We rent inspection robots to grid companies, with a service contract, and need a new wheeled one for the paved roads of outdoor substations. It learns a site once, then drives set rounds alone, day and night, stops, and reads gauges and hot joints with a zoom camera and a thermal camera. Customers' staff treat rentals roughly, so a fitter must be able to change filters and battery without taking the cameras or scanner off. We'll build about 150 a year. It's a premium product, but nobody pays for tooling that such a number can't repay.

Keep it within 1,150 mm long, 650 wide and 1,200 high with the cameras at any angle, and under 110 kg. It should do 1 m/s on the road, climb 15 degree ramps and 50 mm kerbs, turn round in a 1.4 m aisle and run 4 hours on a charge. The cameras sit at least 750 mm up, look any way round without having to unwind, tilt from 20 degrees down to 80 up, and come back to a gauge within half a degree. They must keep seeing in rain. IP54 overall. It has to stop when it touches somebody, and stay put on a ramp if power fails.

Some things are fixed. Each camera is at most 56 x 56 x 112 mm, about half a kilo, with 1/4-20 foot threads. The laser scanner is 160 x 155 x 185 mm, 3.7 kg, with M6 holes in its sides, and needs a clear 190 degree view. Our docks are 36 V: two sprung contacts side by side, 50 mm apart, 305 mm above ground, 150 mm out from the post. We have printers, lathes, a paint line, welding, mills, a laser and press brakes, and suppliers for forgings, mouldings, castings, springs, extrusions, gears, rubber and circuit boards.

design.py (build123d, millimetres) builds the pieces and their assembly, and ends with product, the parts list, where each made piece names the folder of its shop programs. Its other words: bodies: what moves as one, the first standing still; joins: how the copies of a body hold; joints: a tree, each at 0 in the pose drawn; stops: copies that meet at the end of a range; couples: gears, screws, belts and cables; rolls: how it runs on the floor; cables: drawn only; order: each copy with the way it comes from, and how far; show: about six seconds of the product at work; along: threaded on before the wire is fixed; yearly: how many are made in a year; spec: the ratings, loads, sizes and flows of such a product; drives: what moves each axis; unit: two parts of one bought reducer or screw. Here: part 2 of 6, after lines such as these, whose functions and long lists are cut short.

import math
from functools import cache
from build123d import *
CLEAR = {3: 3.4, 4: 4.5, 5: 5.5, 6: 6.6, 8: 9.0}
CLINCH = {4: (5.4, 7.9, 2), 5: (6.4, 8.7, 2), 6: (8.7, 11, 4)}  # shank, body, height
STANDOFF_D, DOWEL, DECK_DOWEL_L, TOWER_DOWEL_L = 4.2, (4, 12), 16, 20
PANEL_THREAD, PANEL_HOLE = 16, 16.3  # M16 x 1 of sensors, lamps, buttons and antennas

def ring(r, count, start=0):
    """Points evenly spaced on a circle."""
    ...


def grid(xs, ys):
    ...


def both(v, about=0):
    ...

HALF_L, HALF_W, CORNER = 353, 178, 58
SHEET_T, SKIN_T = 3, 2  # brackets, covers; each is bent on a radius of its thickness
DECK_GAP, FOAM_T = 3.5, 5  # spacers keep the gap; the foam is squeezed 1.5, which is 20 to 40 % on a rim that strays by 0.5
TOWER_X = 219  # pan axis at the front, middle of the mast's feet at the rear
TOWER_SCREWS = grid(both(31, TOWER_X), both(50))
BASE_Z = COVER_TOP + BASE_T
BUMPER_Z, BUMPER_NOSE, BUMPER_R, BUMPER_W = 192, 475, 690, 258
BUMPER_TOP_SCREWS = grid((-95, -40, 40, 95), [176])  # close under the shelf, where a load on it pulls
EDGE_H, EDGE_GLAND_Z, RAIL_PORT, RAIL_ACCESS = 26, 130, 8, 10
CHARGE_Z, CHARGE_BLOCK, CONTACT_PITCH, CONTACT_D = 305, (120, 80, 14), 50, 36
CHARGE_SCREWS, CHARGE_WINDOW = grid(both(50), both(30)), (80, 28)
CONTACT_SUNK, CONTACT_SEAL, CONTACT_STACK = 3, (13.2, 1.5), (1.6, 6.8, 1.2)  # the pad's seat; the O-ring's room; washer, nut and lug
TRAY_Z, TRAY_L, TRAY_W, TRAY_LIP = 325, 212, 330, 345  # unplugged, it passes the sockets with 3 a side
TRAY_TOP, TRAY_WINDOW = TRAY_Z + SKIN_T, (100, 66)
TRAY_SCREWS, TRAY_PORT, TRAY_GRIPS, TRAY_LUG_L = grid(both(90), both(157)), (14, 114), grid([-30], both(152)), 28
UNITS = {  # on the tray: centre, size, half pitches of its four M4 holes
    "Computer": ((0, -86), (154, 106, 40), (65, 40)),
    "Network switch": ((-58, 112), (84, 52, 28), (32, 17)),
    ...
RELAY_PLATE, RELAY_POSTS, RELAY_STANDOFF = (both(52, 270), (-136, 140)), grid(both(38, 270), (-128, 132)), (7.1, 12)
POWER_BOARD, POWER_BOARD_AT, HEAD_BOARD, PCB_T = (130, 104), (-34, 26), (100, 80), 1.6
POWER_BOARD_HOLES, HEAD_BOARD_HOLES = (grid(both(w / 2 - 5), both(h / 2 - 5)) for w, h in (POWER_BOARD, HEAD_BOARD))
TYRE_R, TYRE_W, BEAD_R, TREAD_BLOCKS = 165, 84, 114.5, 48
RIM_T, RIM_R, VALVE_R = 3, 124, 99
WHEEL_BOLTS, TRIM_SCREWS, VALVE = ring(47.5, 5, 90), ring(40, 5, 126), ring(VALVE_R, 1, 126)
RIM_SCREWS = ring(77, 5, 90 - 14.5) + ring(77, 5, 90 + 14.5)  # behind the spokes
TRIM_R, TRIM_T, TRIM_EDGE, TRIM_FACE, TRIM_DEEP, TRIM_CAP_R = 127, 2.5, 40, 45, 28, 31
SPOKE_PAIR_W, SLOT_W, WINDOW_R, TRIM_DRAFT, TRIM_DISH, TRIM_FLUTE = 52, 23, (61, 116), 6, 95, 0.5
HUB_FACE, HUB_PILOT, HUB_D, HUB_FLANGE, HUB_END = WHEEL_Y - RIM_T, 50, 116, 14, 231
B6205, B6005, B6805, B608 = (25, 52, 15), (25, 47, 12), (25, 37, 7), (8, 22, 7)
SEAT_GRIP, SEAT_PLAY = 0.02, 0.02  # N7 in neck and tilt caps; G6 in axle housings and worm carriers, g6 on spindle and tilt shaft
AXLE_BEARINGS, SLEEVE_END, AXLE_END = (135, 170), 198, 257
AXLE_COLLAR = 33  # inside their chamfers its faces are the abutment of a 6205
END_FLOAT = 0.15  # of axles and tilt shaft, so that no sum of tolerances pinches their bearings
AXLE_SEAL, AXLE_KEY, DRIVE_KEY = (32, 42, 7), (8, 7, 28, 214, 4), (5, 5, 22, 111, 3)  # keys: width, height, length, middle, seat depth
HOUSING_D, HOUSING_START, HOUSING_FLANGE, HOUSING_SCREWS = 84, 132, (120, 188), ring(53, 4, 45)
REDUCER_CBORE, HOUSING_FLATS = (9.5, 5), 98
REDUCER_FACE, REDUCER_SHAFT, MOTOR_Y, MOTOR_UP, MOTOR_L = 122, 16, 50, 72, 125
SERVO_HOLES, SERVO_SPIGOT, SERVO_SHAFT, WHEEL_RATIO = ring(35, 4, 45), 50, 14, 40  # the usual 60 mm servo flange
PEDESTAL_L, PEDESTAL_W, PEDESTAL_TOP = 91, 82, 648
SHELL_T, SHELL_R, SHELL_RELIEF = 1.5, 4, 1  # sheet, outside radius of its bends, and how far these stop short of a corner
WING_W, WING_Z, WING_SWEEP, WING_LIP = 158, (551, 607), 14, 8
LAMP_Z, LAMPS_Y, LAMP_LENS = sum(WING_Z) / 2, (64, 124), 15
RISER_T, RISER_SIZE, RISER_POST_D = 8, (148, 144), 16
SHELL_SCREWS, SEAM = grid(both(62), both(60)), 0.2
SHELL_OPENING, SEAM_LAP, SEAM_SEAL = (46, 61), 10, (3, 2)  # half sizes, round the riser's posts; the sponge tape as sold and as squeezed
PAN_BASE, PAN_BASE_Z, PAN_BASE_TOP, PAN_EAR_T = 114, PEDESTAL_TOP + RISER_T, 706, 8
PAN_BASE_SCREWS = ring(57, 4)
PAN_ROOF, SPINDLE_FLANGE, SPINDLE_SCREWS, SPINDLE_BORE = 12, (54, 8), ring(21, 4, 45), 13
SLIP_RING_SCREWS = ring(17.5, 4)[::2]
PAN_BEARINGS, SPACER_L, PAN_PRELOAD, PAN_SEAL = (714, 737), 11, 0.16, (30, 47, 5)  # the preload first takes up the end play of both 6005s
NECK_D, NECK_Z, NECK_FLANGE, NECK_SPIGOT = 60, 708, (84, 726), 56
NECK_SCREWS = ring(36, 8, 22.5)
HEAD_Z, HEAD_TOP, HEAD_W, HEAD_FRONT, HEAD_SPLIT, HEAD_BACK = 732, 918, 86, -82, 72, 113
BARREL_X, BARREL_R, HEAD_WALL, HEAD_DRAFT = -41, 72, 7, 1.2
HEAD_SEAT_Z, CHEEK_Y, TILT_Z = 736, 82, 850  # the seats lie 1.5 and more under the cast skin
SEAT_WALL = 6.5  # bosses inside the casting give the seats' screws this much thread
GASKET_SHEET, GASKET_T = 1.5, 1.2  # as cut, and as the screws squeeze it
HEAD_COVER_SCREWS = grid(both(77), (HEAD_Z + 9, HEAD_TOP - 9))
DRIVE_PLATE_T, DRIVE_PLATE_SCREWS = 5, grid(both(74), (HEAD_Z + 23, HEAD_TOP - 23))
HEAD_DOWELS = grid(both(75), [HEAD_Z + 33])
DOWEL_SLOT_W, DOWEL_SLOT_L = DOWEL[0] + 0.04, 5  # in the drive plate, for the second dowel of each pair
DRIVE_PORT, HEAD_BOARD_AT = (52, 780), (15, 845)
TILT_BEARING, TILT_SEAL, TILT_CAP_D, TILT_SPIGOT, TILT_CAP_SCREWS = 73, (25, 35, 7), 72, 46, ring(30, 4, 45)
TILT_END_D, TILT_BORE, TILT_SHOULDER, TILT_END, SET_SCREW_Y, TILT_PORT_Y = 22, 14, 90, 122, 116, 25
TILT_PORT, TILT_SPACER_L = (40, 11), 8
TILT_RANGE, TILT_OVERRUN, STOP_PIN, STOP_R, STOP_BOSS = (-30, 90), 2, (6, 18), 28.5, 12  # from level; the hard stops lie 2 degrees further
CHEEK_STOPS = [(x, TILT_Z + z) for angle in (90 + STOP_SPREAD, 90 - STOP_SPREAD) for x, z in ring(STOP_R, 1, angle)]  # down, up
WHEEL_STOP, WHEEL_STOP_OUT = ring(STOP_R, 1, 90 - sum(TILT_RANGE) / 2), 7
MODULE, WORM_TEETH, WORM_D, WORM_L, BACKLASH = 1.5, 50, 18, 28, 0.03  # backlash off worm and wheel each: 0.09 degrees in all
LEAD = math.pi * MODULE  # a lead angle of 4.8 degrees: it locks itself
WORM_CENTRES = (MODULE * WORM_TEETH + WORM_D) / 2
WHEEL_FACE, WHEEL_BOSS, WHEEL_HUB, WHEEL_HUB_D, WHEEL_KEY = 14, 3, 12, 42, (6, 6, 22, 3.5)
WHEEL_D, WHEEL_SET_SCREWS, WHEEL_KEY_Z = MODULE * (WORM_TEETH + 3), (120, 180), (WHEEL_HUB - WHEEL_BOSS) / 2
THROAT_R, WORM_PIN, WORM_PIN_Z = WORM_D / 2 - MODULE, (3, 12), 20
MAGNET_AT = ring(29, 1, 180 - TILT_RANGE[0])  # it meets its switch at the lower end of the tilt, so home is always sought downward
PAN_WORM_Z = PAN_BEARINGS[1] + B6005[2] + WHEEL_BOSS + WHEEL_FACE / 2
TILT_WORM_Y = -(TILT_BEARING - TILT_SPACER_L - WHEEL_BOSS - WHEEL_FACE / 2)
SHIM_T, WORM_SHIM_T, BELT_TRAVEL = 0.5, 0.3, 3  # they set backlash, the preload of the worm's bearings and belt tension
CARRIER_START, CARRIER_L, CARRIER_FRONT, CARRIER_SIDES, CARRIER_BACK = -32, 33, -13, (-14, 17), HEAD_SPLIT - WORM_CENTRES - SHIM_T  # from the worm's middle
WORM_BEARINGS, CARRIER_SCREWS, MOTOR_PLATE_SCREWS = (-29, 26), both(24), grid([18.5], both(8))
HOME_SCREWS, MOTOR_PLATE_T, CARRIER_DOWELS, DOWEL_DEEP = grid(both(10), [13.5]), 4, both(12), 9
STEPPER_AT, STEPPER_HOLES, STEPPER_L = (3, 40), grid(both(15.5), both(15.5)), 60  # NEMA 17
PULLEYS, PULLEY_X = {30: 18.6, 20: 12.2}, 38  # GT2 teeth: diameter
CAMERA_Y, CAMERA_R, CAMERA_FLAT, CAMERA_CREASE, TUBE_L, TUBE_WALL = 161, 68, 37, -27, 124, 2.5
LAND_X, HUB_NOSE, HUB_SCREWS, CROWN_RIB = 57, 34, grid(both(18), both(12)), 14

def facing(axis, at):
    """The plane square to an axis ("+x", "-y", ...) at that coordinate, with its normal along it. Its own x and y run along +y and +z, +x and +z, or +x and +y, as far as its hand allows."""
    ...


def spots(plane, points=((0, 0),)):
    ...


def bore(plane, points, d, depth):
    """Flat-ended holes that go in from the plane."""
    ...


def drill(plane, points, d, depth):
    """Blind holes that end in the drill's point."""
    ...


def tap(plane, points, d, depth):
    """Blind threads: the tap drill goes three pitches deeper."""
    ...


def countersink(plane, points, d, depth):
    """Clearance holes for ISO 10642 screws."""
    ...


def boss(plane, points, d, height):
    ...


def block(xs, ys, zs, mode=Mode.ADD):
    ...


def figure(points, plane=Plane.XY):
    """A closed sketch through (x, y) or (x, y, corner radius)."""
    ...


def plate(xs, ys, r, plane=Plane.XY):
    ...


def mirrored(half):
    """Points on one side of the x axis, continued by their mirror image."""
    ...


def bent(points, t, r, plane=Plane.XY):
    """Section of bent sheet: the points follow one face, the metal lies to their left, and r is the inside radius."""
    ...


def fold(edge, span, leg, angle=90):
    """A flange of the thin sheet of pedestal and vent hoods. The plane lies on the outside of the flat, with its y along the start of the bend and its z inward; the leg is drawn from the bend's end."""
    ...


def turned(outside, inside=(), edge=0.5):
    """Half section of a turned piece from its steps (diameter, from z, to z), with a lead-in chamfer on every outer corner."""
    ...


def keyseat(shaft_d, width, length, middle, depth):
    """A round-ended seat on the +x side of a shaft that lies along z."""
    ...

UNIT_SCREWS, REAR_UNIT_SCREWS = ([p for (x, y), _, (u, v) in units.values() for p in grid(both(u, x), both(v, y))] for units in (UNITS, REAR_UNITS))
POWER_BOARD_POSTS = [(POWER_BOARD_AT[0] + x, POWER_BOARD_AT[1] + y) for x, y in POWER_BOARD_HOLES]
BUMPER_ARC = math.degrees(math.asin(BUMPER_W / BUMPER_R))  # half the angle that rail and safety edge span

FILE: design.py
@cache
def make_bumper_rail():
    """A rolled strip under the plate's edge; its origin is its outer face at the middle, at the top."""
    with BuildPart() as rail:
        section = plate((-SHEET_T, 0), (-EDGE_H, 0), 0, Plane.XZ).rotate(Axis((-BUMPER_R, 0, 0), (0, 0, 1)), -BUMPER_ARC)
        revolve(section, Axis((-BUMPER_R, 0, 0), (0, 0, 1)), 2 * BUMPER_ARC)
        bore(facing("+x", 1), [(0, -EDGE_H / 2)], RAIL_PORT, SHEET_T + 2)
        for y, z in BUMPER_TOP_SCREWS:  # for the driver; the safety edge covers them
            bore(Plane(Pos(-BUMPER_R, 0) * Rot(0, 0, math.degrees(math.asin(y / BUMPER_R))) * facing("+x", BUMPER_R + 1).location), [(0, z + SHEET_T - BUMPER_Z)], RAIL_ACCESS, SHEET_T + 2)
    return rail.part


@cache
def make_safety_edge():
    centre = Axis((-BUMPER_R, 0, 0), (0, 0, 1))
    with BuildPart() as edge:
        section = figure([(0, 0), (8, 0), (9, -2), (EDGE_H, -1, 11), (EDGE_H, 1 - EDGE_H, 11), (9, 2 - EDGE_H), (8, -EDGE_H), (0, -EDGE_H)], Plane.XZ)
        revolve(section.rotate(centre, -BUMPER_ARC), centre, 2 * BUMPER_ARC)
        end_cap = figure([(0, 0), (EDGE_H + 1, 0, 12), (EDGE_H + 1, -EDGE_H, 12), (0, -EDGE_H)], Plane.XZ)
        for start in (-BUMPER_ARC, BUMPER_ARC - 1):
            revolve(end_cap.rotate(centre, start), centre, 1)
    return edge.part


@cache
def make_charge_block():
    width, height, thick = CHARGE_BLOCK
    with BuildPart() as insulator:
        extrude(plate(both(width / 2), both(height / 2), 8), amount=thick)
        contacts = grid(both(CONTACT_PITCH / 2), [0])
        bore(facing("+z", thick), contacts, CONTACT_D + 0.4, CONTACT_SUNK)
        bore(facing("+z", thick - CONTACT_SUNK), contacts, *CONTACT_SEAL)
        bore(facing("+z", thick), contacts, 8.5, thick)
        tap(facing("-z", 0), CHARGE_SCREWS, 4, 9.2)
    return insulator.part


CONTACT_STEPS = [(8, -32, -8), (6.2, -8, -5.5), (8, -5.5, 0), (CONTACT_D, 0, 5)]


@cache
def make_charge_contact():
    """A silver-plated pad on an M8 stem; the lug is clamped between two nuts, so that no current depends on the plastic."""
    with BuildPart() as contact:
        revolve(turned(CONTACT_STEPS, edge=0.8), Axis.Z)
    return contact.part


@cache
def make_tray():
    """It lies on four lugs. Its leads all end in plugs, six at the bulkheads and one on the battery: with these and four screws out, it lifts off with its wiring whole."""
    back, front = both(TRAY_L / 2)
    with BuildPart() as tray:
        extrude(bent([(back, TRAY_LIP), (back, TRAY_Z), (front, TRAY_Z), (front, TRAY_LIP)], SKIN_T, SKIN_T, Plane.XZ), amount=TRAY_W / 2, both=True)
        face = facing("+z", TRAY_TOP)
        bore(face, UNIT_SCREWS, CLEAR[4], SKIN_T)
        bore(face, POWER_BOARD_POSTS, STANDOFF_D, SKIN_T)
        bore(face, [TRAY_PORT], 52, SKIN_T)
        bore(face, TRAY_SCREWS, CLEAR[5] + 1, SKIN_T)
        with BuildSketch(face):  # for the fingers, and for air under the computer and the board
            with Locations(*TRAY_GRIPS):
                SlotOverall(80, 18)
            with Locations(UNITS["Computer"][0], POWER_BOARD_AT):
                RectangleRounded(*TRAY_WINDOW, 10)
        extrude(amount=-SKIN_T, mode=Mode.SUBTRACT)
    return tray.part


@cache
def make_relay_plate():
    with BuildPart() as shelf:
        extrude(plate(*RELAY_PLATE, 8), amount=SKIN_T)
        bore(facing("+z", SKIN_T), REAR_UNIT_SCREWS + RELAY_POSTS, CLEAR[4], SKIN_T)
    return shelf.part


def bare_board(size, holes):
    with BuildPart() as board:
        extrude(plate(both(size[0] / 2), both(size[1] / 2), 0), amount=PCB_T)
        bore(facing("+z", PCB_T), holes, 3.2, PCB_T)
    return board.part


@cache
def make_power_board():
    return bare_board(POWER_BOARD, POWER_BOARD_HOLES)


@cache
def make_head_board():
    return bare_board(HEAD_BOARD, HEAD_BOARD_HOLES)


# ================================================================ wheel module; z runs outward along the axle
BEARING_STOP = AXLE_BEARINGS[1] + B6205[2]
AXLE_STEPS = [(REDUCER_SHAFT - 0.02, 96, AXLE_BEARINGS[0] - 1), (B6205[0], AXLE_BEARINGS[0] - 1, AXLE_BEARINGS[0] + B6205[2]), (AXLE_COLLAR, AXLE_BEARINGS[0] + B6205[2], AXLE_BEARINGS[1]),
              (B6205[0], AXLE_BEARINGS[1], HUB_END - 1), (13.6, HUB_END - 1, HUB_END + 2.5), (16, HUB_END + 2.5, AXLE_END)]


@cache
def make_axle_housing():
    """Its own screws and the reducer's all go in from outside the hull."""
    flange_d, flange_top = HOUSING_FLANGE
    seal_stop = BEARING_STOP + 2 + AXLE_SEAL[2]
    with BuildPart() as housing:
        revolve(turned([(HOUSING_D, HOUSING_START, HALF_W), (flange_d, HALF_W, flange_top), (56, flange_top, seal_stop + 2)],
                       [(B6205[1] + SEAT_PLAY, HOUSING_START, BEARING_STOP), (AXLE_SEAL[1], BEARING_STOP, seal_stop), (35, seal_stop, seal_stop + 2)]), Axis.Z)
        block(both(HOUSING_FLATS / 2), both(HOUSING_FLATS / 2), (HOUSING_START, seal_stop + 2), Mode.INTERSECT)
        bore(facing("+z", flange_top), HOUSING_SCREWS, CLEAR[6], flange_top - HALF_W)
        bore(facing("+z", flange_top), SERVO_HOLES, CLEAR[5], flange_top - HOUSING_START)
        bore(facing("+z", flange_top), SERVO_HOLES, *REDUCER_CBORE)
    return housing.part


@cache
def make_reducer_flange():
    """Centres the reducer and shuts the bearings in."""
    end = AXLE_BEARINGS[0] - END_FLOAT
    with BuildPart() as flange:
        revolve(turned([(HOUSING_D - 1, REDUCER_FACE, HOUSING_START), (B6205[1] - 0.06, HOUSING_START, end)], [(SERVO_SPIGOT + 0.03, REDUCER_FACE, REDUCER_FACE + 3.5), (44, REDUCER_FACE + 3.5, end)]), Axis.Z)
        bore(facing("+z", HOUSING_START), SERVO_HOLES, CLEAR[5], HOUSING_START - REDUCER_FACE)
    return flange.part


@cache
def make_stub_axle():
    with BuildPart() as axle:
        revolve(turned(AXLE_STEPS, edge=0.8), Axis.Z)
        for d, (width, _, length, middle, depth) in ((B6205[0], AXLE_KEY), (REDUCER_SHAFT, DRIVE_KEY)):
            keyseat(d, width, length, middle, depth)
        with Locations((0, 0, AXLE_END)):  # centre hole
            Cone(0, 2, 2 * math.sqrt(3), align=(Align.CENTER, Align.CENTER, Align.MAX), mode=Mode.SUBTRACT)
    return axle.part


@cache
def make_seal_sleeve():
    with BuildPart() as sleeve:
        revolve(turned([(AXLE_SEAL[0], BEARING_STOP, SLEEVE_END)], [(B6205[0] + 0.03, BEARING_STOP, SLEEVE_END)]), Axis.Z)
    return sleeve.part


HUB_KEYWAY = B6205[0] / 2 + AXLE_KEY[1] - AXLE_KEY[4] + 0.3


@cache
def make_wheel_hub():
    with BuildPart() as hub:
        revolve(turned([(46, SLEEVE_END, HUB_FACE - HUB_FLANGE), (HUB_D, HUB_FACE - HUB_FLANGE, HUB_FACE), (HUB_PILOT - 0.2, HUB_FACE, HUB_END)], [(B6205[0] + 0.02, SLEEVE_END, HUB_END)]), Axis.Z)
        block((0, HUB_KEYWAY), both(AXLE_KEY[0] / 2), (SLEEVE_END, HUB_END), Mode.SUBTRACT)
        bore(facing("+z", HUB_FACE), WHEEL_BOLTS, 8, HUB_FLANGE)
        bore(facing("+z", HUB_FACE), TRIM_SCREWS, 3, HUB_FLANGE)
    return hub.part


RIM_LINE = [(HUB_PILOT / 2, 0), (86, 0), (BEAD_R, 18), (BEAD_R, 33), (RIM_R, 35)]  # the face toward the tyre


@cache
def make_rim_half():
    """Two of these, back to back, make the split rim; its own ten screws hold it shut when the wheel is off its hub."""
    with BuildPart() as rim:
        revolve(bent(RIM_LINE, RIM_T, RIM_T, Plane.XZ), Axis.Z)
        bore(facing("+z", RIM_T), WHEEL_BOLTS, CLEAR[8], RIM_T)
        bore(facing("+z", RIM_T), TRIM_SCREWS, CLEAR[3] + 0.2, RIM_T)
        bore(facing("+z", RIM_T), RIM_SCREWS, CLEAR[5], RIM_T)
        bore(facing("+z", 20), VALVE, 11, 20)
    return rim.part


@cache
def make_tyre():
    """z = 0 is the middle of the tread."""
    side = TYRE_W / 2
    half = [(RIM_LINE[1][0] + 4, 2), (BEAD_R, 17), (BEAD_R, 33, RIM_T), (RIM_R, 35), (TRIM_R + 1, 38), (TRIM_R + 8, side, 12), (TYRE_R - 11, side, 12), (TYRE_R - 3, side - 9, 8)]
    for z in (22, 7):  # grooves round the tread
        crown = TYRE_R - (z > 10)
        half += [(crown, z + 1.5), (crown - 4, z + 1), (crown - 4, z - 1), (crown, z - 1.5)]
    with BuildPart() as tyre:
        revolve(figure(mirrored(half), Plane.XZ), Axis.Z)
        with PolarLocations(TYRE_R + 1, TREAD_BLOCKS):  # shoulder blocks
            with Locations((-1, 0, side - 9), (-1, 0, 9 - side)):
                Box(15, 5, 21.5, mode=Mode.SUBTRACT)
        with PolarLocations(TYRE_R, TREAD_BLOCKS, 180 / TREAD_BLOCKS):  # the staggered middle rows
            Box(6, 3, 44, mode=Mode.SUBTRACT)
        revolve(figure(mirrored([(RIM_LINE[1][0] + 7, 1), (BEAD_R + 3, 15), (BEAD_R + 6, 28), (TYRE_R - 14, side - 7, 12)]), Plane.XZ), Axis.Z, mode=Mode.SUBTRACT)
        boss(Plane.XY, VALVE, 8, 24)
    return tyre.part


def trim_windows(grow, top=TRIM_FACE + 4):
    """The trim's five large and five small windows, as solids that are larger by grow all round."""
    inner, outer = WINDOW_R
    slope, lift = math.radians(36), top - TRIM_FACE
    wider = grow + lift * math.tan(math.radians(TRIM_DRAFT))
    flank = lambda x: (x * math.sin(slope) - SPOKE_PAIR_W / 2 + wider) / math.cos(slope)
    large = [(inner - wider, flank(inner - wider), 4 + wider), (TRIM_R + 10, flank(TRIM_R + 10))]
    small = [(inner + 3 - wider, SLOT_W / 2 - 1 + wider, 3 + wider), (TRIM_R + 10, SLOT_W / 2 + 2 + wider)]
    solids = []
    for half, reach, start in ((large, outer, 126), (small, outer - 7, 90)):
        with BuildPart() as window:  # built face down
            extrude(figure(mirrored(half), facing("+z", -top)), amount=top - TRIM_DEEP, taper=TRIM_DRAFT)
            with Locations((0, 0, -TRIM_FACE - TRIM_DISH)):  # the outer wall is dished
                Sphere(math.hypot(reach, TRIM_DISH) + grow, rotation=(0, 0, 180), mode=Mode.INTERSECT)
        solids += [window.part.rotate(Axis.X, 180).rotate(Axis.Z, start + 72 * k) for k in range(5)]
    return solids


TRIM_LINE = [(TRIM_R, TRIM_EDGE), (TRIM_R - 0.6, TRIM_FACE + 2), (TRIM_R - 7, TRIM_FACE + 2), (TRIM_R - 9.5, TRIM_FACE), (TRIM_CAP_R + 1, TRIM_FACE), (TRIM_CAP_R - 1, TRIM_FACE + 2.5), (0, TRIM_FACE + 2.5)]
NUT_WELL, POST_FLOOR = (10.5, 6), RIM_T + 3  # radius and depth of the wells round the false nuts


@cache
def make_wheel_trim():
    """Five paired spokes, five false nuts and a centre cap; five posts stand on the rim."""
    up, down = (Align.CENTER, Align.CENTER, Align.MIN), (Align.CENTER, Align.CENTER, Align.MAX)
    well_r, well_deep = NUT_WELL
    with BuildPart() as trim:
        revolve(bent(TRIM_LINE, TRIM_T, 0.5, Plane.XZ), Axis.Z)
        add(trim_windows(TRIM_T, TRIM_FACE - 1))
        with Locations(*spots(facing("+z", TRIM_FACE - 1), WHEEL_BOLTS)):
            Cone(well_r + TRIM_T - 0.5, well_r + TRIM_T, well_deep + TRIM_T - 1, align=down)
        with Locations(*spots(facing("+z", RIM_T), TRIM_SCREWS)):
            Cone(5, 5.5, TRIM_FACE - 1 - RIM_T, align=up)
        add(trim_windows(0), mode=Mode.SUBTRACT)
        flute = figure(mirrored([(math.hypot(*WHEEL_BOLTS[0]), SLOT_W / 2 - 2), (WINDOW_R[1], SLOT_W / 2 - 0.5, 1)]), facing("+z", TRIM_FACE - TRIM_FLUTE))
        for k in range(5):  # between the spokes of a pair, from the nut's well to the rim
            extrude(flute.rotate(Axis.Z, 90 + 72 * k), amount=TRIM_FLUTE, mode=Mode.SUBTRACT)
        revolve(figure([(TRIM_CAP_R + 1.5, TRIM_FACE), (TRIM_CAP_R + 2.2, TRIM_FACE - TRIM_FLUTE), (TRIM_CAP_R + 2.9, TRIM_FACE)], Plane.XZ), Axis.Z, mode=Mode.SUBTRACT)  # the seam round the cap
        floor = facing("+z", TRIM_FACE - well_deep)
        with Locations(*spots(floor, WHEEL_BOLTS)):
            Cone(well_r - 0.4, well_r, well_deep, align=up, mode=Mode.SUBTRACT)
        with BuildSketch(floor):
            with Locations(*WHEEL_BOLTS):
                RegularPolygon(8, 6)
        extrude(amount=well_deep - 0.5, taper=3)
        with Locations(*spots(floor.offset(-TRIM_T), WHEEL_BOLTS)):
            Cone(4.6, 4.3, well_deep - 0.5, align=up, mode=Mode.SUBTRACT)
        with Locations(*spots(facing("+z", POST_FLOOR), TRIM_SCREWS)):
            Cone(3, 3.45, TRIM_FACE - POST_FLOOR, align=up, mode=Mode.SUBTRACT)
        bore(facing("+z", POST_FLOOR), TRIM_SCREWS, CLEAR[3] + 0.2, POST_FLOOR)
        with BuildSketch(facing("+z", TRIM_FACE + 1.5)):  # the notch in the cap's edge
            with PolarLocations(TRIM_CAP_R - 1, 1, 66):
                RectangleRounded(8, 7, 1)
        extrude(amount=2, taper=-3, mode=Mode.SUBTRACT)
    return trim.part


# ================================================================ pedestal; x = 0 on the pan axis
RISER_POSTS = [(x - TOWER_X, y) for x, y in TOWER_SCREWS]
SWEEP_ANGLE = math.atan2(WING_SWEEP, WING_W - PEDESTAL_W)


def lamp_faces():
    """The four lamps in the pedestal's front: two in the body, two in the swept wings."""
    faces = [Plane(origin=(-PEDESTAL_L, y, LAMP_Z), x_dir=(0, -1, 0), z_dir=(-1, 0, 0)) for y in both(LAMPS_Y[0])]
    x = (LAMPS_Y[1] - PEDESTAL_W) * math.tan(SWEEP_ANGLE) - PEDESTAL_L
    return faces + [Plane(origin=(x, s * LAMPS_Y[1], LAMP_Z), x_dir=(0, 0, 1), z_dir=(-math.cos(SWEEP_ANGLE), s * math.sin(SWEEP_ANGLE), 0)) for s in (-1, 1)]


SHELL_Z = (BASE_Z + DECK_GAP, PEDESTAL_TOP - GASKET_T)  # between its two gaskets
WING_MIDDLE, WING_H = sum(WING_Z) / 2, WING_Z[1] - WING_Z[0]


def shell_opening(z, grow=0):
    return plate(*[both(half + grow) for half in SHELL_OPENING], 6 + grow, facing("+z", z))


@cache
def make_pedestal_back():
    """A tray of end wall, sides, roof and floor. Its corners and their reliefs are welded shut and ground round."""  # the beads aren't drawn
    middle, half, deep = sum(SHELL_Z) / 2, (SHELL_Z[1] - SHELL_Z[0]) / 2, PEDESTAL_L - SHELL_R - SEAM
    wide, high, roof = PEDESTAL_W - SHELL_R, half - SHELL_R, PEDESTAL_W - SHELL_T - SEAM
    sill, lintel = WING_Z[0] + SHELL_T - middle, WING_Z[1] - SHELL_T - middle
    edge = lambda y, z: Plane(origin=(PEDESTAL_L, y, middle + z), x_dir=(0, y, z), z_dir=(-1, 0, 0))
    side_wall = [(0, -half), (deep, -half), (deep, sill), (14, sill, 3), (14, lintel, 3), (deep, lintel), (deep, half), (0, half)]  # open into the wing
    with BuildPart() as shell:
        for y, z in ((wide, high - SHELL_RELIEF), (wide - SHELL_RELIEF, high)):
            block((PEDESTAL_L - SHELL_T, PEDESTAL_L), both(y), both(z, middle))
        for side in (-1, 1):
            fold(edge(side * wide, 0), both(high), [(u, -side * v, *r) for u, v, *r in side_wall])
            fold(edge(0, side * high), both(wide), mirrored([(0, roof), (deep, roof)]))
        extrude(shell_opening(BASE_Z), amount=PEDESTAL_TOP - BASE_Z, mode=Mode.SUBTRACT)
        bore(facing("+z", SHELL_Z[1]), SHELL_SCREWS, CLINCH[4][0], SHELL_T)
    return shell.part


@cache
def make_pedestal_front():
    with BuildPart() as shell:
        add(make_pedestal_back().mirror(Plane.YZ))
        for face in lamp_faces()[:2]:
            bore(face, [(0, 0)], PANEL_HOLE, SHELL_T)
    return shell.part

def wing(end, side):
    """Half of a wing (end: -1 front, 1 back; side: -1 left, 1 right). The top is folded from the tip and the underside from the end wall, so that no deep channel is bent.
    It is welded like the trays, and to their sides."""
    sweep = SWEEP_ANGLE * (end < 0)
    end_at, out = lambda y: PEDESTAL_L - (y - PEDESTAL_W) * math.tan(sweep), Vector(math.cos(sweep), math.sin(sweep), 0)
    flat, high, reach = end_at(WING_W) - SHELL_R * math.tan(math.pi / 4 - sweep / 2), WING_H / 2 - SHELL_R, WING_W - SHELL_R - PEDESTAL_W
    edge = lambda x, z, across: Plane(origin=(x, WING_W, WING_MIDDLE + z), x_dir=across, z_dir=(0, -1, 0))
    foot = Plane(origin=Vector(flat, WING_W - SHELL_R, WING_MIDDLE - high) + out * SHELL_R, x_dir=(0, 0, -1), z_dir=-out)
    end_l, end_h = (reach + SHELL_R * out.Y) / out.X + 0.4, WING_H / 2 - SHELL_T - SEAM
    lip, butt = WING_LIP + (flat - WING_LIP) * math.tan(sweep), WING_W - SHELL_R - SEAM  # the underside butts on a lip of the tip
    floor = [(end_at(PEDESTAL_W) - SHELL_R / out.X, PEDESTAL_W), (SEAM, PEDESTAL_W), (SEAM, butt - lip), (flat - WING_LIP, butt - WING_LIP)]
    floor = [foot.to_local_coords(Vector(x, y, 0)) for x, y in floor]
    with BuildPart() as half:
        for x, z in ((flat, high - SHELL_RELIEF), (flat - SHELL_RELIEF, high)):
            block((SEAM, x), (WING_W - SHELL_T, WING_W), both(z, WING_MIDDLE))
        fold(edge(0, high, (0, 0, 1)), (-flat, SHELL_RELIEF - SEAM), [(0, -SEAM), (reach, -SEAM), (reach, -PEDESTAL_L), (0, -end_at(WING_W - SHELL_R))])
        fold(edge(0, -high, (0, 0, -1)), (SEAM - SHELL_RELIEF, flat), [(0, SEAM), (lip, SEAM), (WING_LIP, flat - WING_LIP - SHELL_RELIEF), (0, flat - SHELL_RELIEF)])
        fold(edge(flat, 0, (1, 0, 0)), both(high), [(0, -high), (end_l, -high), (end_l, end_h), (0, end_h)], 90 - math.degrees(sweep))
        fold(foot, (0, floor[0].Y), [(0, SHELL_RELIEF), *[(p.Z - SHELL_R, p.Y) for p in floor]])
        if end < 0:
            bore(Plane(origin=(end_at(LAMPS_Y[1]), LAMPS_Y[1], LAMP_Z), z_dir=out).offset(1), [(0, 0)], PANEL_HOLE, SHELL_T + 2)
        for flip, about in ((end, Plane.YZ), (side, Plane.XZ)):
            if flip < 0:
                mirror(about=about, mode=Mode.REPLACE)
    return half.part


@cache
def make_left_front_wing():
    return wing(-1, -1)


@cache
def make_right_front_wing():
    return wing(-1, 1)


@cache
def make_left_back_wing():
    return wing(1, -1)


@cache
def make_right_back_wing():
    return wing(1, 1)


def seam_section(inset, thick, x):
    """A band that follows the inside of the pedestal's seam on one side, from the opening in the floor round the wing to that in the roof."""
    by = SHELL_T + inset
    low, high, wall, tip = SHELL_Z[0] + by, SHELL_Z[1] - by, PEDESTAL_W - by, WING_W - by
    line = [(SHELL_OPENING[1], low), (wall, low), (wall, WING_Z[0] + by), (tip, WING_Z[0] + by), (tip, WING_Z[1] - by), (wall, WING_Z[1] - by), (wall, high), (SHELL_OPENING[1], high)]
    return bent(line, thick, 0.2, facing("+x", x))


@cache
def make_right_seam_strip():
    """Bonded into the front half; its step carries the sponge tape over which the back half slides."""
    bond, tongue = 0.1, 2
    with BuildPart() as strip:
        extrude(seam_section(bond, SEAM_SEAL[1] + tongue - bond, -SEAM_LAP), amount=SEAM_LAP)
        extrude(seam_section(SEAM_SEAL[1], tongue, 0), amount=SEAM_LAP)
    return strip.part


@cache
def make_left_seam_strip():
    with BuildPart() as strip:
        add(make_right_seam_strip().mirror(Plane.XZ))
    return strip.part


@cache
def make_seam_seal():
    with BuildPart() as tape:
        extrude(seam_section(SEAM_SEAL[1] - SEAM_SEAL[0], SEAM_SEAL[0], 0), amount=SEAM_LAP)
    return tape.part


@cache
def make_pedestal_gasket():
    """A closed frame on the base plate, under the floors of both halves."""
    with BuildPart() as gasket:
        extrude(shell_opening(0, 12), amount=FOAM_T)
        extrude(shell_opening(0, 2), amount=FOAM_T, mode=Mode.SUBTRACT)
    return gasket.part


@cache
def make_riser_gasket():
    with BuildPart() as gasket:
        extrude(plate(both(RISER_SIZE[0] / 2), both(RISER_SIZE[1] / 2), 8), amount=GASKET_SHEET)
        extrude(shell_opening(0), amount=GASKET_SHEET, mode=Mode.SUBTRACT)
        bore(facing("+z", GASKET_SHEET), SHELL_SCREWS, CLEAR[4], GASKET_SHEET)
    return gasket.part


@cache
def make_riser_post():
    height = PEDESTAL_TOP - BASE_Z
    with BuildPart() as post:
        revolve(turned([(RISER_POST_D, 0, height)]), Axis.Z)
        for face in (facing("+z", height), facing("-z", 0)):
            tap(face, [(0, 0)], 6, 15)
    return post.part


@cache
def make_riser_plate():
    with BuildPart() as riser:
        extrude(plate(both(RISER_SIZE[0] / 2), both(RISER_SIZE[1] / 2), 8), amount=RISER_T)
        face = facing("+z", RISER_T)
        countersink(face, RISER_POSTS, 6, RISER_T)
        countersink(face, SHELL_SCREWS, 4, RISER_T)
        bore(face, PAN_BASE_SCREWS, 6, RISER_T)
        bore(face, [(0, 0)], 60, RISER_T)
    return riser.part


# ================================================================ pan axis
SPINDLE_SEAT = PAN_BASE_TOP - PAN_ROOF
SPINDLE_FOOT = SPINDLE_SEAT - SPINDLE_FLANGE[1]
PAN_NUT_Z = PAN_WORM_Z + WHEEL_FACE / 2 + WHEEL_HUB
SPINDLE_STEPS = [(SPINDLE_FLANGE[0], SPINDLE_FOOT, SPINDLE_SEAT), (PAN_SEAL[0], SPINDLE_SEAT, PAN_BEARINGS[0]), (B6005[0] - SEAT_PLAY, PAN_BEARINGS[0], PAN_NUT_Z - 2), (18.4, PAN_NUT_Z - 2, PAN_NUT_Z + 0.5), (20, PAN_NUT_Z + 0.5, PAN_NUT_Z + 9)]
PAN_POCKET_D, PAN_EAR_R, PAN_SCALLOP = 78, 13, ring(66, 4)
PAN_SCALLOP_R = 19
PAN_HOLLOWS, PAN_HOLLOW = ring(55, 4, 45), (26, 42)  # in the corners, for lightness
PAN_OUTER_RINGS = (PAN_BEARINGS[0] - PAN_PRELOAD / 2, PAN_BEARINGS[1] + PAN_PRELOAD / 2)
NECK_SHOULDER, NECK_TOP = (PAN_OUTER_RINGS[0] + B6005[2], PAN_OUTER_RINGS[1]), PAN_BEARINGS[1] + B6005[2]


def pan_base_plan(ears):
    with BuildSketch() as plan:
        RectangleRounded(PAN_BASE, PAN_BASE, 16)
        with Locations(*(PAN_BASE_SCREWS if ears else PAN_SCALLOP)):
            Circle(PAN_EAR_R if ears else PAN_SCALLOP_R, mode=Mode.ADD if ears else Mode.SUBTRACT)
        if ears:
            fillet([v for v in plan.vertices() if min(abs(v.X), abs(v.Y)) < 20], 9)
    return plan.sketch


@cache
def make_pan_base():
    height = PAN_BASE_TOP - PAN_BASE_Z
    with BuildPart() as base:
        extrude(pan_base_plan(ears=True), amount=PAN_EAR_T)
        extrude(pan_base_plan(ears=False), amount=height)  # the scallops run out at the top
        bore(facing("-z", 0), [(0, 0)], PAN_POCKET_D, height - PAN_ROOF)
        bore(facing("-z", 0), PAN_HOLLOWS, *PAN_HOLLOW)
        bore(facing("+z", height), [(0, 0)], PAN_SEAL[0] + 0.02, PAN_ROOF)
        bore(facing("+z", PAN_EAR_T), PAN_BASE_SCREWS, CLEAR[6], PAN_EAR_T)
        tap(facing("-z", height - PAN_ROOF), SPINDLE_SCREWS, 4, 7.5)
    return base.part


@cache
def make_pan_spindle():
    with BuildPart() as spindle:
        revolve(turned(SPINDLE_STEPS, [(SPINDLE_BORE, SPINDLE_FOOT, SPINDLE_STEPS[-1][2])]), Axis.Z)
        keyseat(B6005[0], WHEEL_KEY[0], WHEEL_KEY[2], PAN_WORM_Z + WHEEL_KEY_Z, WHEEL_KEY[3])
        bore(facing("+z", SPINDLE_SEAT), SPINDLE_SCREWS, CLEAR[4], SPINDLE_FLANGE[1])
        bore(facing("+z", SPINDLE_SEAT), SLIP_RING_SCREWS, 3, SPINDLE_FLANGE[1])
    return spindle.part


@cache
def make_neck():
    """Turns with the head. A bearing is pressed in from each end; the shoulder between them is longer than the spacer, so the spindle's nut preloads them back to back."""
    seat = B6005[1] - SEAT_GRIP
    with BuildPart() as neck:
        revolve(turned([(NECK_D, NECK_Z, NECK_FLANGE[1]), (NECK_FLANGE[0], NECK_FLANGE[1], HEAD_SEAT_Z), (NECK_SPIGOT - 0.04, HEAD_SEAT_Z, NECK_TOP)],
                       [(seat, NECK_Z, NECK_SHOULDER[0]), (42, *NECK_SHOULDER), (seat, NECK_SHOULDER[1], NECK_TOP)]), Axis.Z)
        bore(facing("+z", HEAD_SEAT_Z), NECK_SCREWS, CLEAR[4], HEAD_SEAT_Z - NECK_FLANGE[1])
    return neck.part


def spacer_ring(length):
    """Bears on the inner ring only."""
    with BuildPart() as spacer:
        revolve(turned([(28.6, 0, length)], [(B6805[0] + 0.1, 0, length)], edge=0.3), Axis.Z)
    return spacer.part


@cache
def make_spacer():
    return spacer_ring(SPACER_L)


@cache
def make_tilt_spacer():
    return spacer_ring(TILT_SPACER_L)


# ================================================================ head; x = 0 on the pan axis, the cameras look toward -x
DRAFT = math.tan(math.radians(HEAD_DRAFT))


def head_form(wall):
    """The head's outside (wall 0) or the room in it: a barrel over a box, drafted from the open back."""
    top_at = lambda x: HEAD_TOP - wall - (HEAD_SPLIT - x) * DRAFT
    radius, front, back = BARREL_R - wall, HEAD_FRONT + wall, HEAD_SPLIT + 4 * bool(wall)
    low_at = lambda x: HEAD_Z + wall + (HEAD_SPLIT - x) * DRAFT
    centre_z = top_at(BARREL_X) - radius * math.hypot(1, DRAFT)
    crown = (BARREL_X - radius * math.sin(math.radians(HEAD_DRAFT)), centre_z + radius * math.cos(math.radians(HEAD_DRAFT)))
    crease = (front, centre_z - math.sqrt(radius ** 2 - (front - BARREL_X) ** 2))
    wide_at = lambda x: HEAD_W - wall - (HEAD_SPLIT - x) * DRAFT
    with BuildPart() as form:
        with BuildSketch(Plane.XZ) as side:
            with BuildLine():
                Polyline(crease, (front, low_at(front)), (back, low_at(back)), (back, top_at(back)), crown)
                ThreePointArc(crown, (BARREL_X - radius, centre_z), crease)
            make_face()
            fillet(side.vertices().sort_by_distance((*crease, 0))[0], 3 + wall)
        extrude(amount=HEAD_W, both=True)
        extrude(figure(mirrored([(-130, wide_at(-130)), (back, wide_at(back))])), amount=HEAD_TOP, mode=Mode.INTERSECT)
        fillet([e for e in form.edges() if e.center().X < back - 1 and (abs(e.center().Y) > 1 or (e.center().X < 0 and e.center().Z < HEAD_Z + 20))], 4)
    return form.part


def head_ribs(width, heights, x, length, inner):
    """Four bosses in the corners of the head or its cover, drafted from the plane at x; heights are those of the lower and the upper pair."""
    for y, z in grid((-1, 1), (-1, 1)):
        foot, height = HEAD_Z + inner if z < 0 else HEAD_TOP - inner, heights[z > 0]
        section = figure([(y * (HEAD_W - width), foot - z * (height - inner), 7), (y * (HEAD_W + 4), foot - z * (height - inner)), (y * (HEAD_W + 4), foot + z * 8), (y * (HEAD_W - width), foot + z * 8)], facing("+x", x))
        yield extrude(section, amount=abs(length), dir=(math.copysign(1, length), 0, 0), taper=-1.5, mode=Mode.PRIVATE)


@cache
def head_casting():
    """The head as it leaves the sand, without its stock."""
    with BuildPart() as room:
        add(head_form(HEAD_WALL))
        add(list(head_ribs(16.5, (40, 29), HEAD_SPLIT + 5, -27, HEAD_WALL)), mode=Mode.SUBTRACT)
        cheeks = [p for side in (-1, 1) for p in spots(facing("-y" if side > 0 else "+y", side * CHEEK_Y), [(x, TILT_Z + z) for x, z in TILT_CAP_SCREWS])]
        with Locations(*spots(facing("+z", HEAD_SEAT_Z), NECK_SCREWS), *cheeks):
            Cone(8.5, 4.5, SEAT_WALL, align=(Align.CENTER, Align.CENTER, Align.MIN), mode=Mode.SUBTRACT)
        with Locations(*spots(facing("-y", -CHEEK_Y), CHEEK_STOPS)):
            Cone(6.2, 7.5, STOP_BOSS, align=(Align.CENTER, Align.CENTER, Align.MAX), mode=Mode.SUBTRACT)
    with BuildPart() as casting:
        add(head_form(0))
        add(room.part, mode=Mode.SUBTRACT)
    return casting.part


@cache
def make_head_body():
    with BuildPart() as body:
        add(head_casting())
        seat = facing("-z", HEAD_SEAT_Z)
        bore(seat.offset(6), [(0, 0)], NECK_FLANGE[0] + 1, 6)
        bore(seat, [(0, 0)], NECK_SPIGOT, HEAD_WALL + 2)
        bore(seat, NECK_SCREWS, 4, HEAD_WALL + 2)
        for cheek in (facing("+y", CHEEK_Y), facing("-y", -CHEEK_Y)):
            bore(cheek.offset(5), [(0, TILT_Z)], TILT_CAP_D + 1, 5)
            bore(cheek, [(0, TILT_Z)], TILT_SPIGOT, STOP_BOSS + 1)
            bore(cheek, [(x, TILT_Z + z) for x, z in TILT_CAP_SCREWS], 4, HEAD_WALL + 2)
        bore(facing("-y", -CHEEK_Y), CHEEK_STOPS, STOP_PIN[0], STOP_BOSS)
        tap(facing("+x", HEAD_SPLIT), HEAD_COVER_SCREWS + DRIVE_PLATE_SCREWS, 4, 13)
        drill(facing("+x", HEAD_SPLIT), HEAD_DOWELS, DOWEL[0], DOWEL_DEEP)
    return body.part


COVER_X, COVER_WALL, COVER_CBORE = HEAD_SPLIT + GASKET_T, 4.5, 6


@cache
def head_cover_form():
    with BuildPart() as form:  # the seam is one plane
        extrude(plate(both(HEAD_W), (HEAD_Z, HEAD_TOP), 4, facing("+x", COVER_X)), amount=HEAD_BACK - COVER_X, taper=1.5)
        fillet(form.edges().group_by(Axis.X)[-1], 2.5)
    return form.part


@cache
def head_cover_casting():
    depth = HEAD_BACK - COVER_X
    with BuildPart() as room:
        extrude(plate(both(HEAD_W - COVER_WALL), (HEAD_Z + COVER_WALL, HEAD_TOP - COVER_WALL), 4, facing("+x", COVER_X)), amount=depth - COVER_WALL, taper=2)
        add(list(head_ribs(15, (15, 15), HEAD_SPLIT, HEAD_BACK - HEAD_SPLIT, COVER_WALL)), mode=Mode.SUBTRACT)
        from_skin = lambda p: min(HEAD_W - abs(p.Y), p.Z - HEAD_Z, HEAD_TOP - p.Z)
        fillet([e for e in room.edges() if e.bounding_box().size.X > 30 and from_skin(e.center()) < COVER_WALL + 2], 3.5)  # where the bosses meet the wall
        fillet(room.edges().group_by(Axis.X)[-1], 3)
    with BuildPart() as casting:
        add(head_cover_form())
        add(room.part, mode=Mode.SUBTRACT)
    return casting.part


@cache
def make_head_cover():
    with BuildPart() as cover:
        add(head_cover_casting())
        bore(facing("+x", HEAD_BACK), HEAD_COVER_SCREWS, CLEAR[4], HEAD_BACK - COVER_X)
        bore(facing("+x", HEAD_BACK), HEAD_COVER_SCREWS, 8, COVER_CBORE)
    return cover.part


def notched(inset, notch, r):
    """The head's back less a margin, with its corners notched round the cover's screws."""
    y, low, high = HEAD_W - inset, HEAD_Z + inset, HEAD_TOP - inset
    half = [(HEAD_W - notch, low, r), (HEAD_W - notch, HEAD_Z + notch, 4), (y, HEAD_Z + notch, r), (y, HEAD_TOP - notch, r), (HEAD_W - notch, HEAD_TOP - notch, 4), (HEAD_W - notch, high, r)]
    return figure(half + [(-p[0], *p[1:]) for p in half[::-1]])


@cache
def make_head_gasket():
    with BuildPart() as gasket:
        extrude(plate(both(HEAD_W), (HEAD_Z, HEAD_TOP), 4), amount=GASKET_SHEET)
        extrude(notched(COVER_WALL, 15.5, 1), amount=GASKET_SHEET, mode=Mode.SUBTRACT)
        bore(facing("+z", GASKET_SHEET), HEAD_COVER_SCREWS, CLEAR[4], GASKET_SHEET)
    return gasket.part


CARRIER_SLOTS, CARRIER_PINS = ([(y, PAN_WORM_Z) for y in pair] + [(TILT_WORM_Y, TILT_Z + z) for z in pair] for pair in (CARRIER_SCREWS, CARRIER_DOWELS))
HEAD_BOARD_POSTS = [(HEAD_BOARD_AT[0] + y, HEAD_BOARD_AT[1] + z) for y, z in HEAD_BOARD_HOLES]
DOWEL_HOLES, DOWEL_SLOTS = ((HEAD_DOWELS + CARRIER_PINS)[k::2] for k in range(2))


@cache
def make_drive_plate():
    """Carries both worm drives on its front and the head board on its back."""
    with BuildPart() as drive:
        extrude(notched(6, 17, 2), amount=DRIVE_PLATE_T)
        face = facing("+z", DRIVE_PLATE_T)
        bore(face, DRIVE_PLATE_SCREWS, CLEAR[4], DRIVE_PLATE_T)
        bore(face, CARRIER_SLOTS, CLEAR[5], DRIVE_PLATE_T)
        bore(face, DOWEL_HOLES, DOWEL[0] + SEAT_PLAY, DRIVE_PLATE_T)
        with BuildSketch():  # each slot points at the round hole of its pair: the hole locates, and the slot's flanks stop the turn
            for hole, slot in zip(DOWEL_HOLES, DOWEL_SLOTS):
                with Locations(slot):
                    SlotOverall(DOWEL_SLOT_L, DOWEL_SLOT_W, rotation=math.degrees(math.atan2(slot[1] - hole[1], slot[0] - hole[0])))
        extrude(amount=DRIVE_PLATE_T, mode=Mode.SUBTRACT)
        bore(face, HEAD_BOARD_POSTS, STANDOFF_D, DRIVE_PLATE_T)
        bore(face, [DRIVE_PORT], 30, DRIVE_PLATE_T)
    return drive.part


# ---------------------------------------------------------------- worm drive, the same on both axes: x along the worm, y away from its wheel, z toward the motor
CARRIER_WINDOW = (45, 17, 8)  # length, width, depth


@cache
def make_worm_carrier():
    with BuildPart() as carrier:
        block((CARRIER_START, CARRIER_L), (CARRIER_FRONT, CARRIER_BACK), CARRIER_SIDES)
        end = facing("+x", CARRIER_L)
        bore(end, [(0, 0)], B608[1] + SEAT_PLAY, CARRIER_L - WORM_BEARINGS[0] + WORM_SHIM_T)
        bore(end, [(0, 0)], 17, CARRIER_L - CARRIER_START)
        with Locations(end):
            Cone(B608[1] / 2 - 0.1, B608[1] / 2 + 0.4, 0.5, align=(Align.CENTER, Align.CENTER, Align.MAX), mode=Mode.SUBTRACT)
        front = facing("-y", CARRIER_FRONT)
        extrude(plate(both(CARRIER_WINDOW[0] / 2), both(CARRIER_WINDOW[1] / 2), 3.5, front), amount=-CARRIER_WINDOW[2], mode=Mode.SUBTRACT)
        tap(end, MOTOR_PLATE_SCREWS, 4, 10)
        tap(front, HOME_SCREWS, 3, 7)
        tap(facing("+y", CARRIER_BACK), grid(CARRIER_SCREWS, [0]), 5, 8)
        drill(facing("+y", CARRIER_BACK), grid(CARRIER_DOWELS, [0]), DOWEL[0], DOWEL_DEEP)
    return carrier.part


@cache
def make_carrier_shim():
    """Picked from 0.3 to 0.7 thick, so that the worm turns freely with the least backlash."""
    with BuildPart() as shim:
        extrude(plate(both(-CARRIER_START), both(-CARRIER_SIDES[0]), 2), amount=SHIM_T)
        bore(facing("+z", SHIM_T), grid(CARRIER_SCREWS, [0]), CLEAR[5], SHIM_T)
        bore(facing("+z", SHIM_T), grid(CARRIER_DOWELS, [0]), CLEAR[4], SHIM_T)
    return shim.part


STEPPER_SCREWS = [(STEPPER_AT[0] + y, STEPPER_AT[1] + z) for y, z in STEPPER_HOLES]


@cache
def make_motor_plate():
    """Holds the stepper and shuts the worm's bearings in."""
    y, z = STEPPER_AT
    with BuildPart() as motor_plate:
        extrude(figure([(CARRIER_FRONT, CARRIER_SIDES[0], 3), (CARRIER_BACK - 0.5, CARRIER_SIDES[0], 2), (CARRIER_BACK - 0.5, z + 23, 3), (y - 21.5, z + 23, 3), (y - 21.5, z - 22, 3), (CARRIER_FRONT, z - 28, 3)]), amount=MOTOR_PLATE_T)
        face = facing("+z", MOTOR_PLATE_T)
        bore(face, [(0, 0)], 17, MOTOR_PLATE_T)
        with BuildSketch():  # the stepper slides to tension the belt
            for points, d in (([STEPPER_AT], 22.6), (STEPPER_SCREWS, CLEAR[3] + 0.2)):
                with Locations(*points):
                    SlotCenterToCenter(BELT_TRAVEL, d, rotation=90)
        extrude(amount=MOTOR_PLATE_T, mode=Mode.SUBTRACT)
        bore(face, MOTOR_PLATE_SCREWS, CLEAR[4], MOTOR_PLATE_T)
    return motor_plate.part


WORM_TIP, WORM_ROOT, WORM_END = WORM_D + 2 * MODULE, WORM_D - 2.5 * MODULE, PULLEY_X + 16
WORM_GAP = LEAD / 2 - 2.5 * MODULE * math.tan(math.radians(20)) + BACKLASH  # width of the groove's floor
WORM_STEPS = [(WORM_PIN[1], WORM_BEARINGS[0] + B608[2], -WORM_L / 2), (WORM_TIP, -WORM_L / 2, WORM_L / 2), (WORM_PIN[1], WORM_L / 2, WORM_BEARINGS[1])]
WORM_SHAFT, WORM_PIN_FACE = (B608[0], WORM_BEARINGS[0], WORM_END), facing("+x", WORM_PIN[1] / 2)


@cache
def make_worm_shaft():
    with BuildPart() as shaft:
        revolve(turned([WORM_SHAFT]), Axis.Z)
        block((B608[0] / 2 - 0.5, B608[0]), both(B608[0]), (PULLEY_X, WORM_END), Mode.SUBTRACT)  # flat for the pulley's screw
        bore(WORM_PIN_FACE, [(0, WORM_PIN_Z)], *WORM_PIN)
    return shaft.part


# Worm and wheel are a gear maker's matched set, since the throat takes a hob of the worm's own size and the worm a thread grinder. They bear along lines across the face:
# 150 MPa at the rated 10 N m and 180 at the peak (mean Hertz stress, ISO 14521), where the bronze takes 425. The mesh is packed with polyglycol gear grease.
@cache
def make_worm():
    """One right-handed start, bored and pinned to its shaft; at z = 0 its groove lies toward +x."""
    deep = (WORM_TIP - WORM_ROOT) / 2 + 0.3
    wide = WORM_GAP / 2 + deep * math.tan(math.radians(20))
    groove = figure([(WORM_ROOT / 2, -WORM_GAP / 2), (WORM_ROOT / 2 + deep, -wide), (WORM_ROOT / 2 + deep, wide), (WORM_ROOT / 2, WORM_GAP / 2)], Plane.XZ)
    with BuildPart() as worm:
        revolve(turned(WORM_STEPS, [(B608[0], WORM_STEPS[0][1], WORM_STEPS[-1][2])], edge=0.3), Axis.Z)
        coil = sweep(groove, Edge.make_helix(LEAD, LEAD, WORM_D / 2), is_frenet=True, mode=Mode.PRIVATE)
        for k in range(-4, 4):
            add(coil.moved(Pos(0, 0, k * LEAD)), mode=Mode.SUBTRACT)
        bore(WORM_PIN_FACE, [(0, WORM_PIN_Z)], *WORM_PIN)
    return worm.part


WHEEL_BORE, WHEEL_KEYWAY = B6805[0], B6805[0] / 2 + WHEEL_KEY[1] - WHEEL_KEY[3] + 0.3
WHEEL_STEPS = [(30, -WHEEL_FACE / 2 - WHEEL_BOSS, -WHEEL_FACE / 2), (WHEEL_D, -WHEEL_FACE / 2, WHEEL_FACE / 2), (WHEEL_HUB_D, WHEEL_FACE / 2, WHEEL_FACE / 2 + WHEEL_HUB)]
WHEEL_ENDS = (WHEEL_STEPS[0][1], WHEEL_STEPS[-1][2])
WHEEL_SCREW_FACES = [Plane(Rot(0, 0, angle) * Pos(0, 0, (WHEEL_FACE + WHEEL_HUB) / 2) * facing("+x", WHEEL_HUB_D / 2).location) for angle in WHEEL_SET_SCREWS]


def flank_point(out, z, side):
    """Where the worm's flank, that far from its axis toward the wheel and at height z, meets the wheel's as they roll."""
    pitch_r, slope, rise, radius = MODULE * WORM_TEETH / 2, math.tan(math.radians(20)), MODULE / 2, math.hypot(out, z)
    along = side * ((LEAD / 2 + BACKLASH) / 2 - (radius - WORM_D / 2) * slope) + rise * math.atan2(z, out)
    contact = (out - WORM_D / 2) / (side * slope * out / radius + rise * z / radius ** 2)
    angle = math.pi / WORM_TEETH + math.atan2(contact, WORM_CENTRES - out) - (contact - along) / pitch_r
    return ring(math.hypot(contact, WORM_CENTRES - out), 1, math.degrees(angle))[0]


def tooth_gap(z):
    root, tip = math.sqrt((WORM_TIP / 2 + 0.7 * MODULE) ** 2 - z ** 2), THROAT_R - 0.4 * MODULE
    flanks = [[flank_point(out, z, side) for out in (root, (root + tip) / 2, tip)] for side in (-1, 1)]
    with BuildSketch(Plane.XY.offset(z)) as gap:
        with BuildLine():
            for flank in flanks:
                ThreePointArc(*flank)
            for k in (0, 2):
                Line(flanks[0][k], flanks[1][k])
        make_face()
    return gap.sketch


@cache
def make_worm_wheel():
    """Its throat and teeth wrap round the worm; a tooth lies toward +x."""
    reach = WHEEL_FACE / 2 + 0.2
    with BuildPart() as wheel:
        revolve(turned(WHEEL_STEPS, [(WHEEL_BORE, *WHEEL_ENDS)]), Axis.Z)
        Torus(WORM_CENTRES, THROAT_R, mode=Mode.SUBTRACT)
        cutter = loft([tooth_gap(reach * k / 2) for k in range(-2, 3)], mode=Mode.PRIVATE)
        with PolarLocations(0, WORM_TEETH):
            add(cutter, mode=Mode.SUBTRACT)
        block((0, WHEEL_KEYWAY), both(WHEEL_KEY[0] / 2), WHEEL_ENDS, Mode.SUBTRACT)
        bore(facing("+z", WHEEL_FACE / 2), MAGNET_AT, 6.1, 3)
        bore(facing("+z", WHEEL_FACE / 2), WHEEL_STOP, STOP_PIN[0], WHEEL_FACE)
        for face in WHEEL_SCREW_FACES:
            bore(face, [(0, 0)], 6, 10)
    return wheel.part


# ---------------------------------------------------------------- tilt axis; z runs along it, toward the zoom camera
TILT_COLLAR = TILT_WORM_Y + WHEEL_FACE / 2 + WHEEL_HUB + END_FLOAT
TILT_STEPS = [(TILT_END_D - 0.02, -TILT_END, -TILT_SHOULDER), (B6805[0] - SEAT_PLAY, -TILT_SHOULDER, TILT_COLLAR), (28.6, TILT_COLLAR, TILT_BEARING), (B6805[0] - SEAT_PLAY, TILT_BEARING, TILT_SHOULDER), (TILT_END_D - 0.02, TILT_SHOULDER, TILT_END)]
TILT_FLAT, TILT_CAP_TOP = TILT_END_D / 2 - 1, TILT_SHOULDER - 1


@cache
def make_tilt_shaft():
    with BuildPart() as shaft:
        revolve(turned(TILT_STEPS, [(TILT_BORE, -TILT_END, TILT_END)]), Axis.Z)
        keyseat(B6805[0], WHEEL_KEY[0], WHEEL_KEY[2], TILT_WORM_Y + WHEEL_KEY_Z, WHEEL_KEY[3])
        for z in both(SET_SCREW_Y):
            block((TILT_FLAT, TILT_END_D), both(TILT_END_D), both(4, z), Mode.SUBTRACT)
        with BuildSketch(facing("+x", 0)):  # the cameras' leads enter here
            with Locations((0, TILT_PORT_Y)):
                SlotOverall(*TILT_PORT, rotation=90)
        extrude(amount=20, mode=Mode.SUBTRACT)
    return shaft.part


@cache
def make_tilt_cap():
    stop = TILT_BEARING + B6805[2]
    with BuildPart() as cap:
        revolve(turned([(TILT_SPIGOT - 0.04, TILT_BEARING, CHEEK_Y), (TILT_CAP_D, CHEEK_Y, TILT_CAP_TOP)],
                       [(B6805[1] - SEAT_GRIP, TILT_BEARING, stop), (TILT_SEAL[1], stop, stop + TILT_SEAL[2]), (27, stop + TILT_SEAL[2], TILT_CAP_TOP)], edge=0.3), Axis.Z)
        countersink(facing("+z", TILT_CAP_TOP), TILT_CAP_SCREWS, 4, TILT_CAP_TOP - CHEEK_Y)
    return cap.part


HUB_SEAT = CAMERA_Y - LAND_X


@cache
def make_camera_hub():
    with BuildPart() as hub:
        revolve(turned([(HUB_NOSE - 0.05, TILT_SHOULDER, HUB_SEAT), (51, HUB_SEAT, HUB_SEAT + 7), (36, HUB_SEAT + 7, TILT_END)], [(TILT_END_D, TILT_SHOULDER, TILT_END)]), Axis.Z)
        bore(facing("+z", HUB_SEAT + 7), HUB_SCREWS, 4, 7)
        bore(facing("+x", 20), [(0, SET_SCREW_Y)], 6, 20)
    return hub.part


# ================================================================ camera housings
def camera_section(inset=0, r=4, plane=Plane.XY):
    """A round top on five flats."""
    radius = CAMERA_R - inset
    lean = math.atan2(CAMERA_R + CAMERA_CREASE, CAMERA_R - CAMERA_FLAT)
    flat, crease = CAMERA_FLAT - inset * math.tan(lean / 2), CAMERA_CREASE + inset * math.tan((math.pi / 2 - lean) / 2)
    with BuildSketch(plane) as section:
        with BuildLine():
            Polyline((-radius, 0), (-radius, crease), (-flat, -radius), (flat, -radius), (radius, crease), (radius, 0))
            ThreePointArc((radius, 0), (0, radius), (-radius, 0))
        make_face()
        fillet([v for v in section.vertices() if v.Y < -1], r)
    return section.sketch
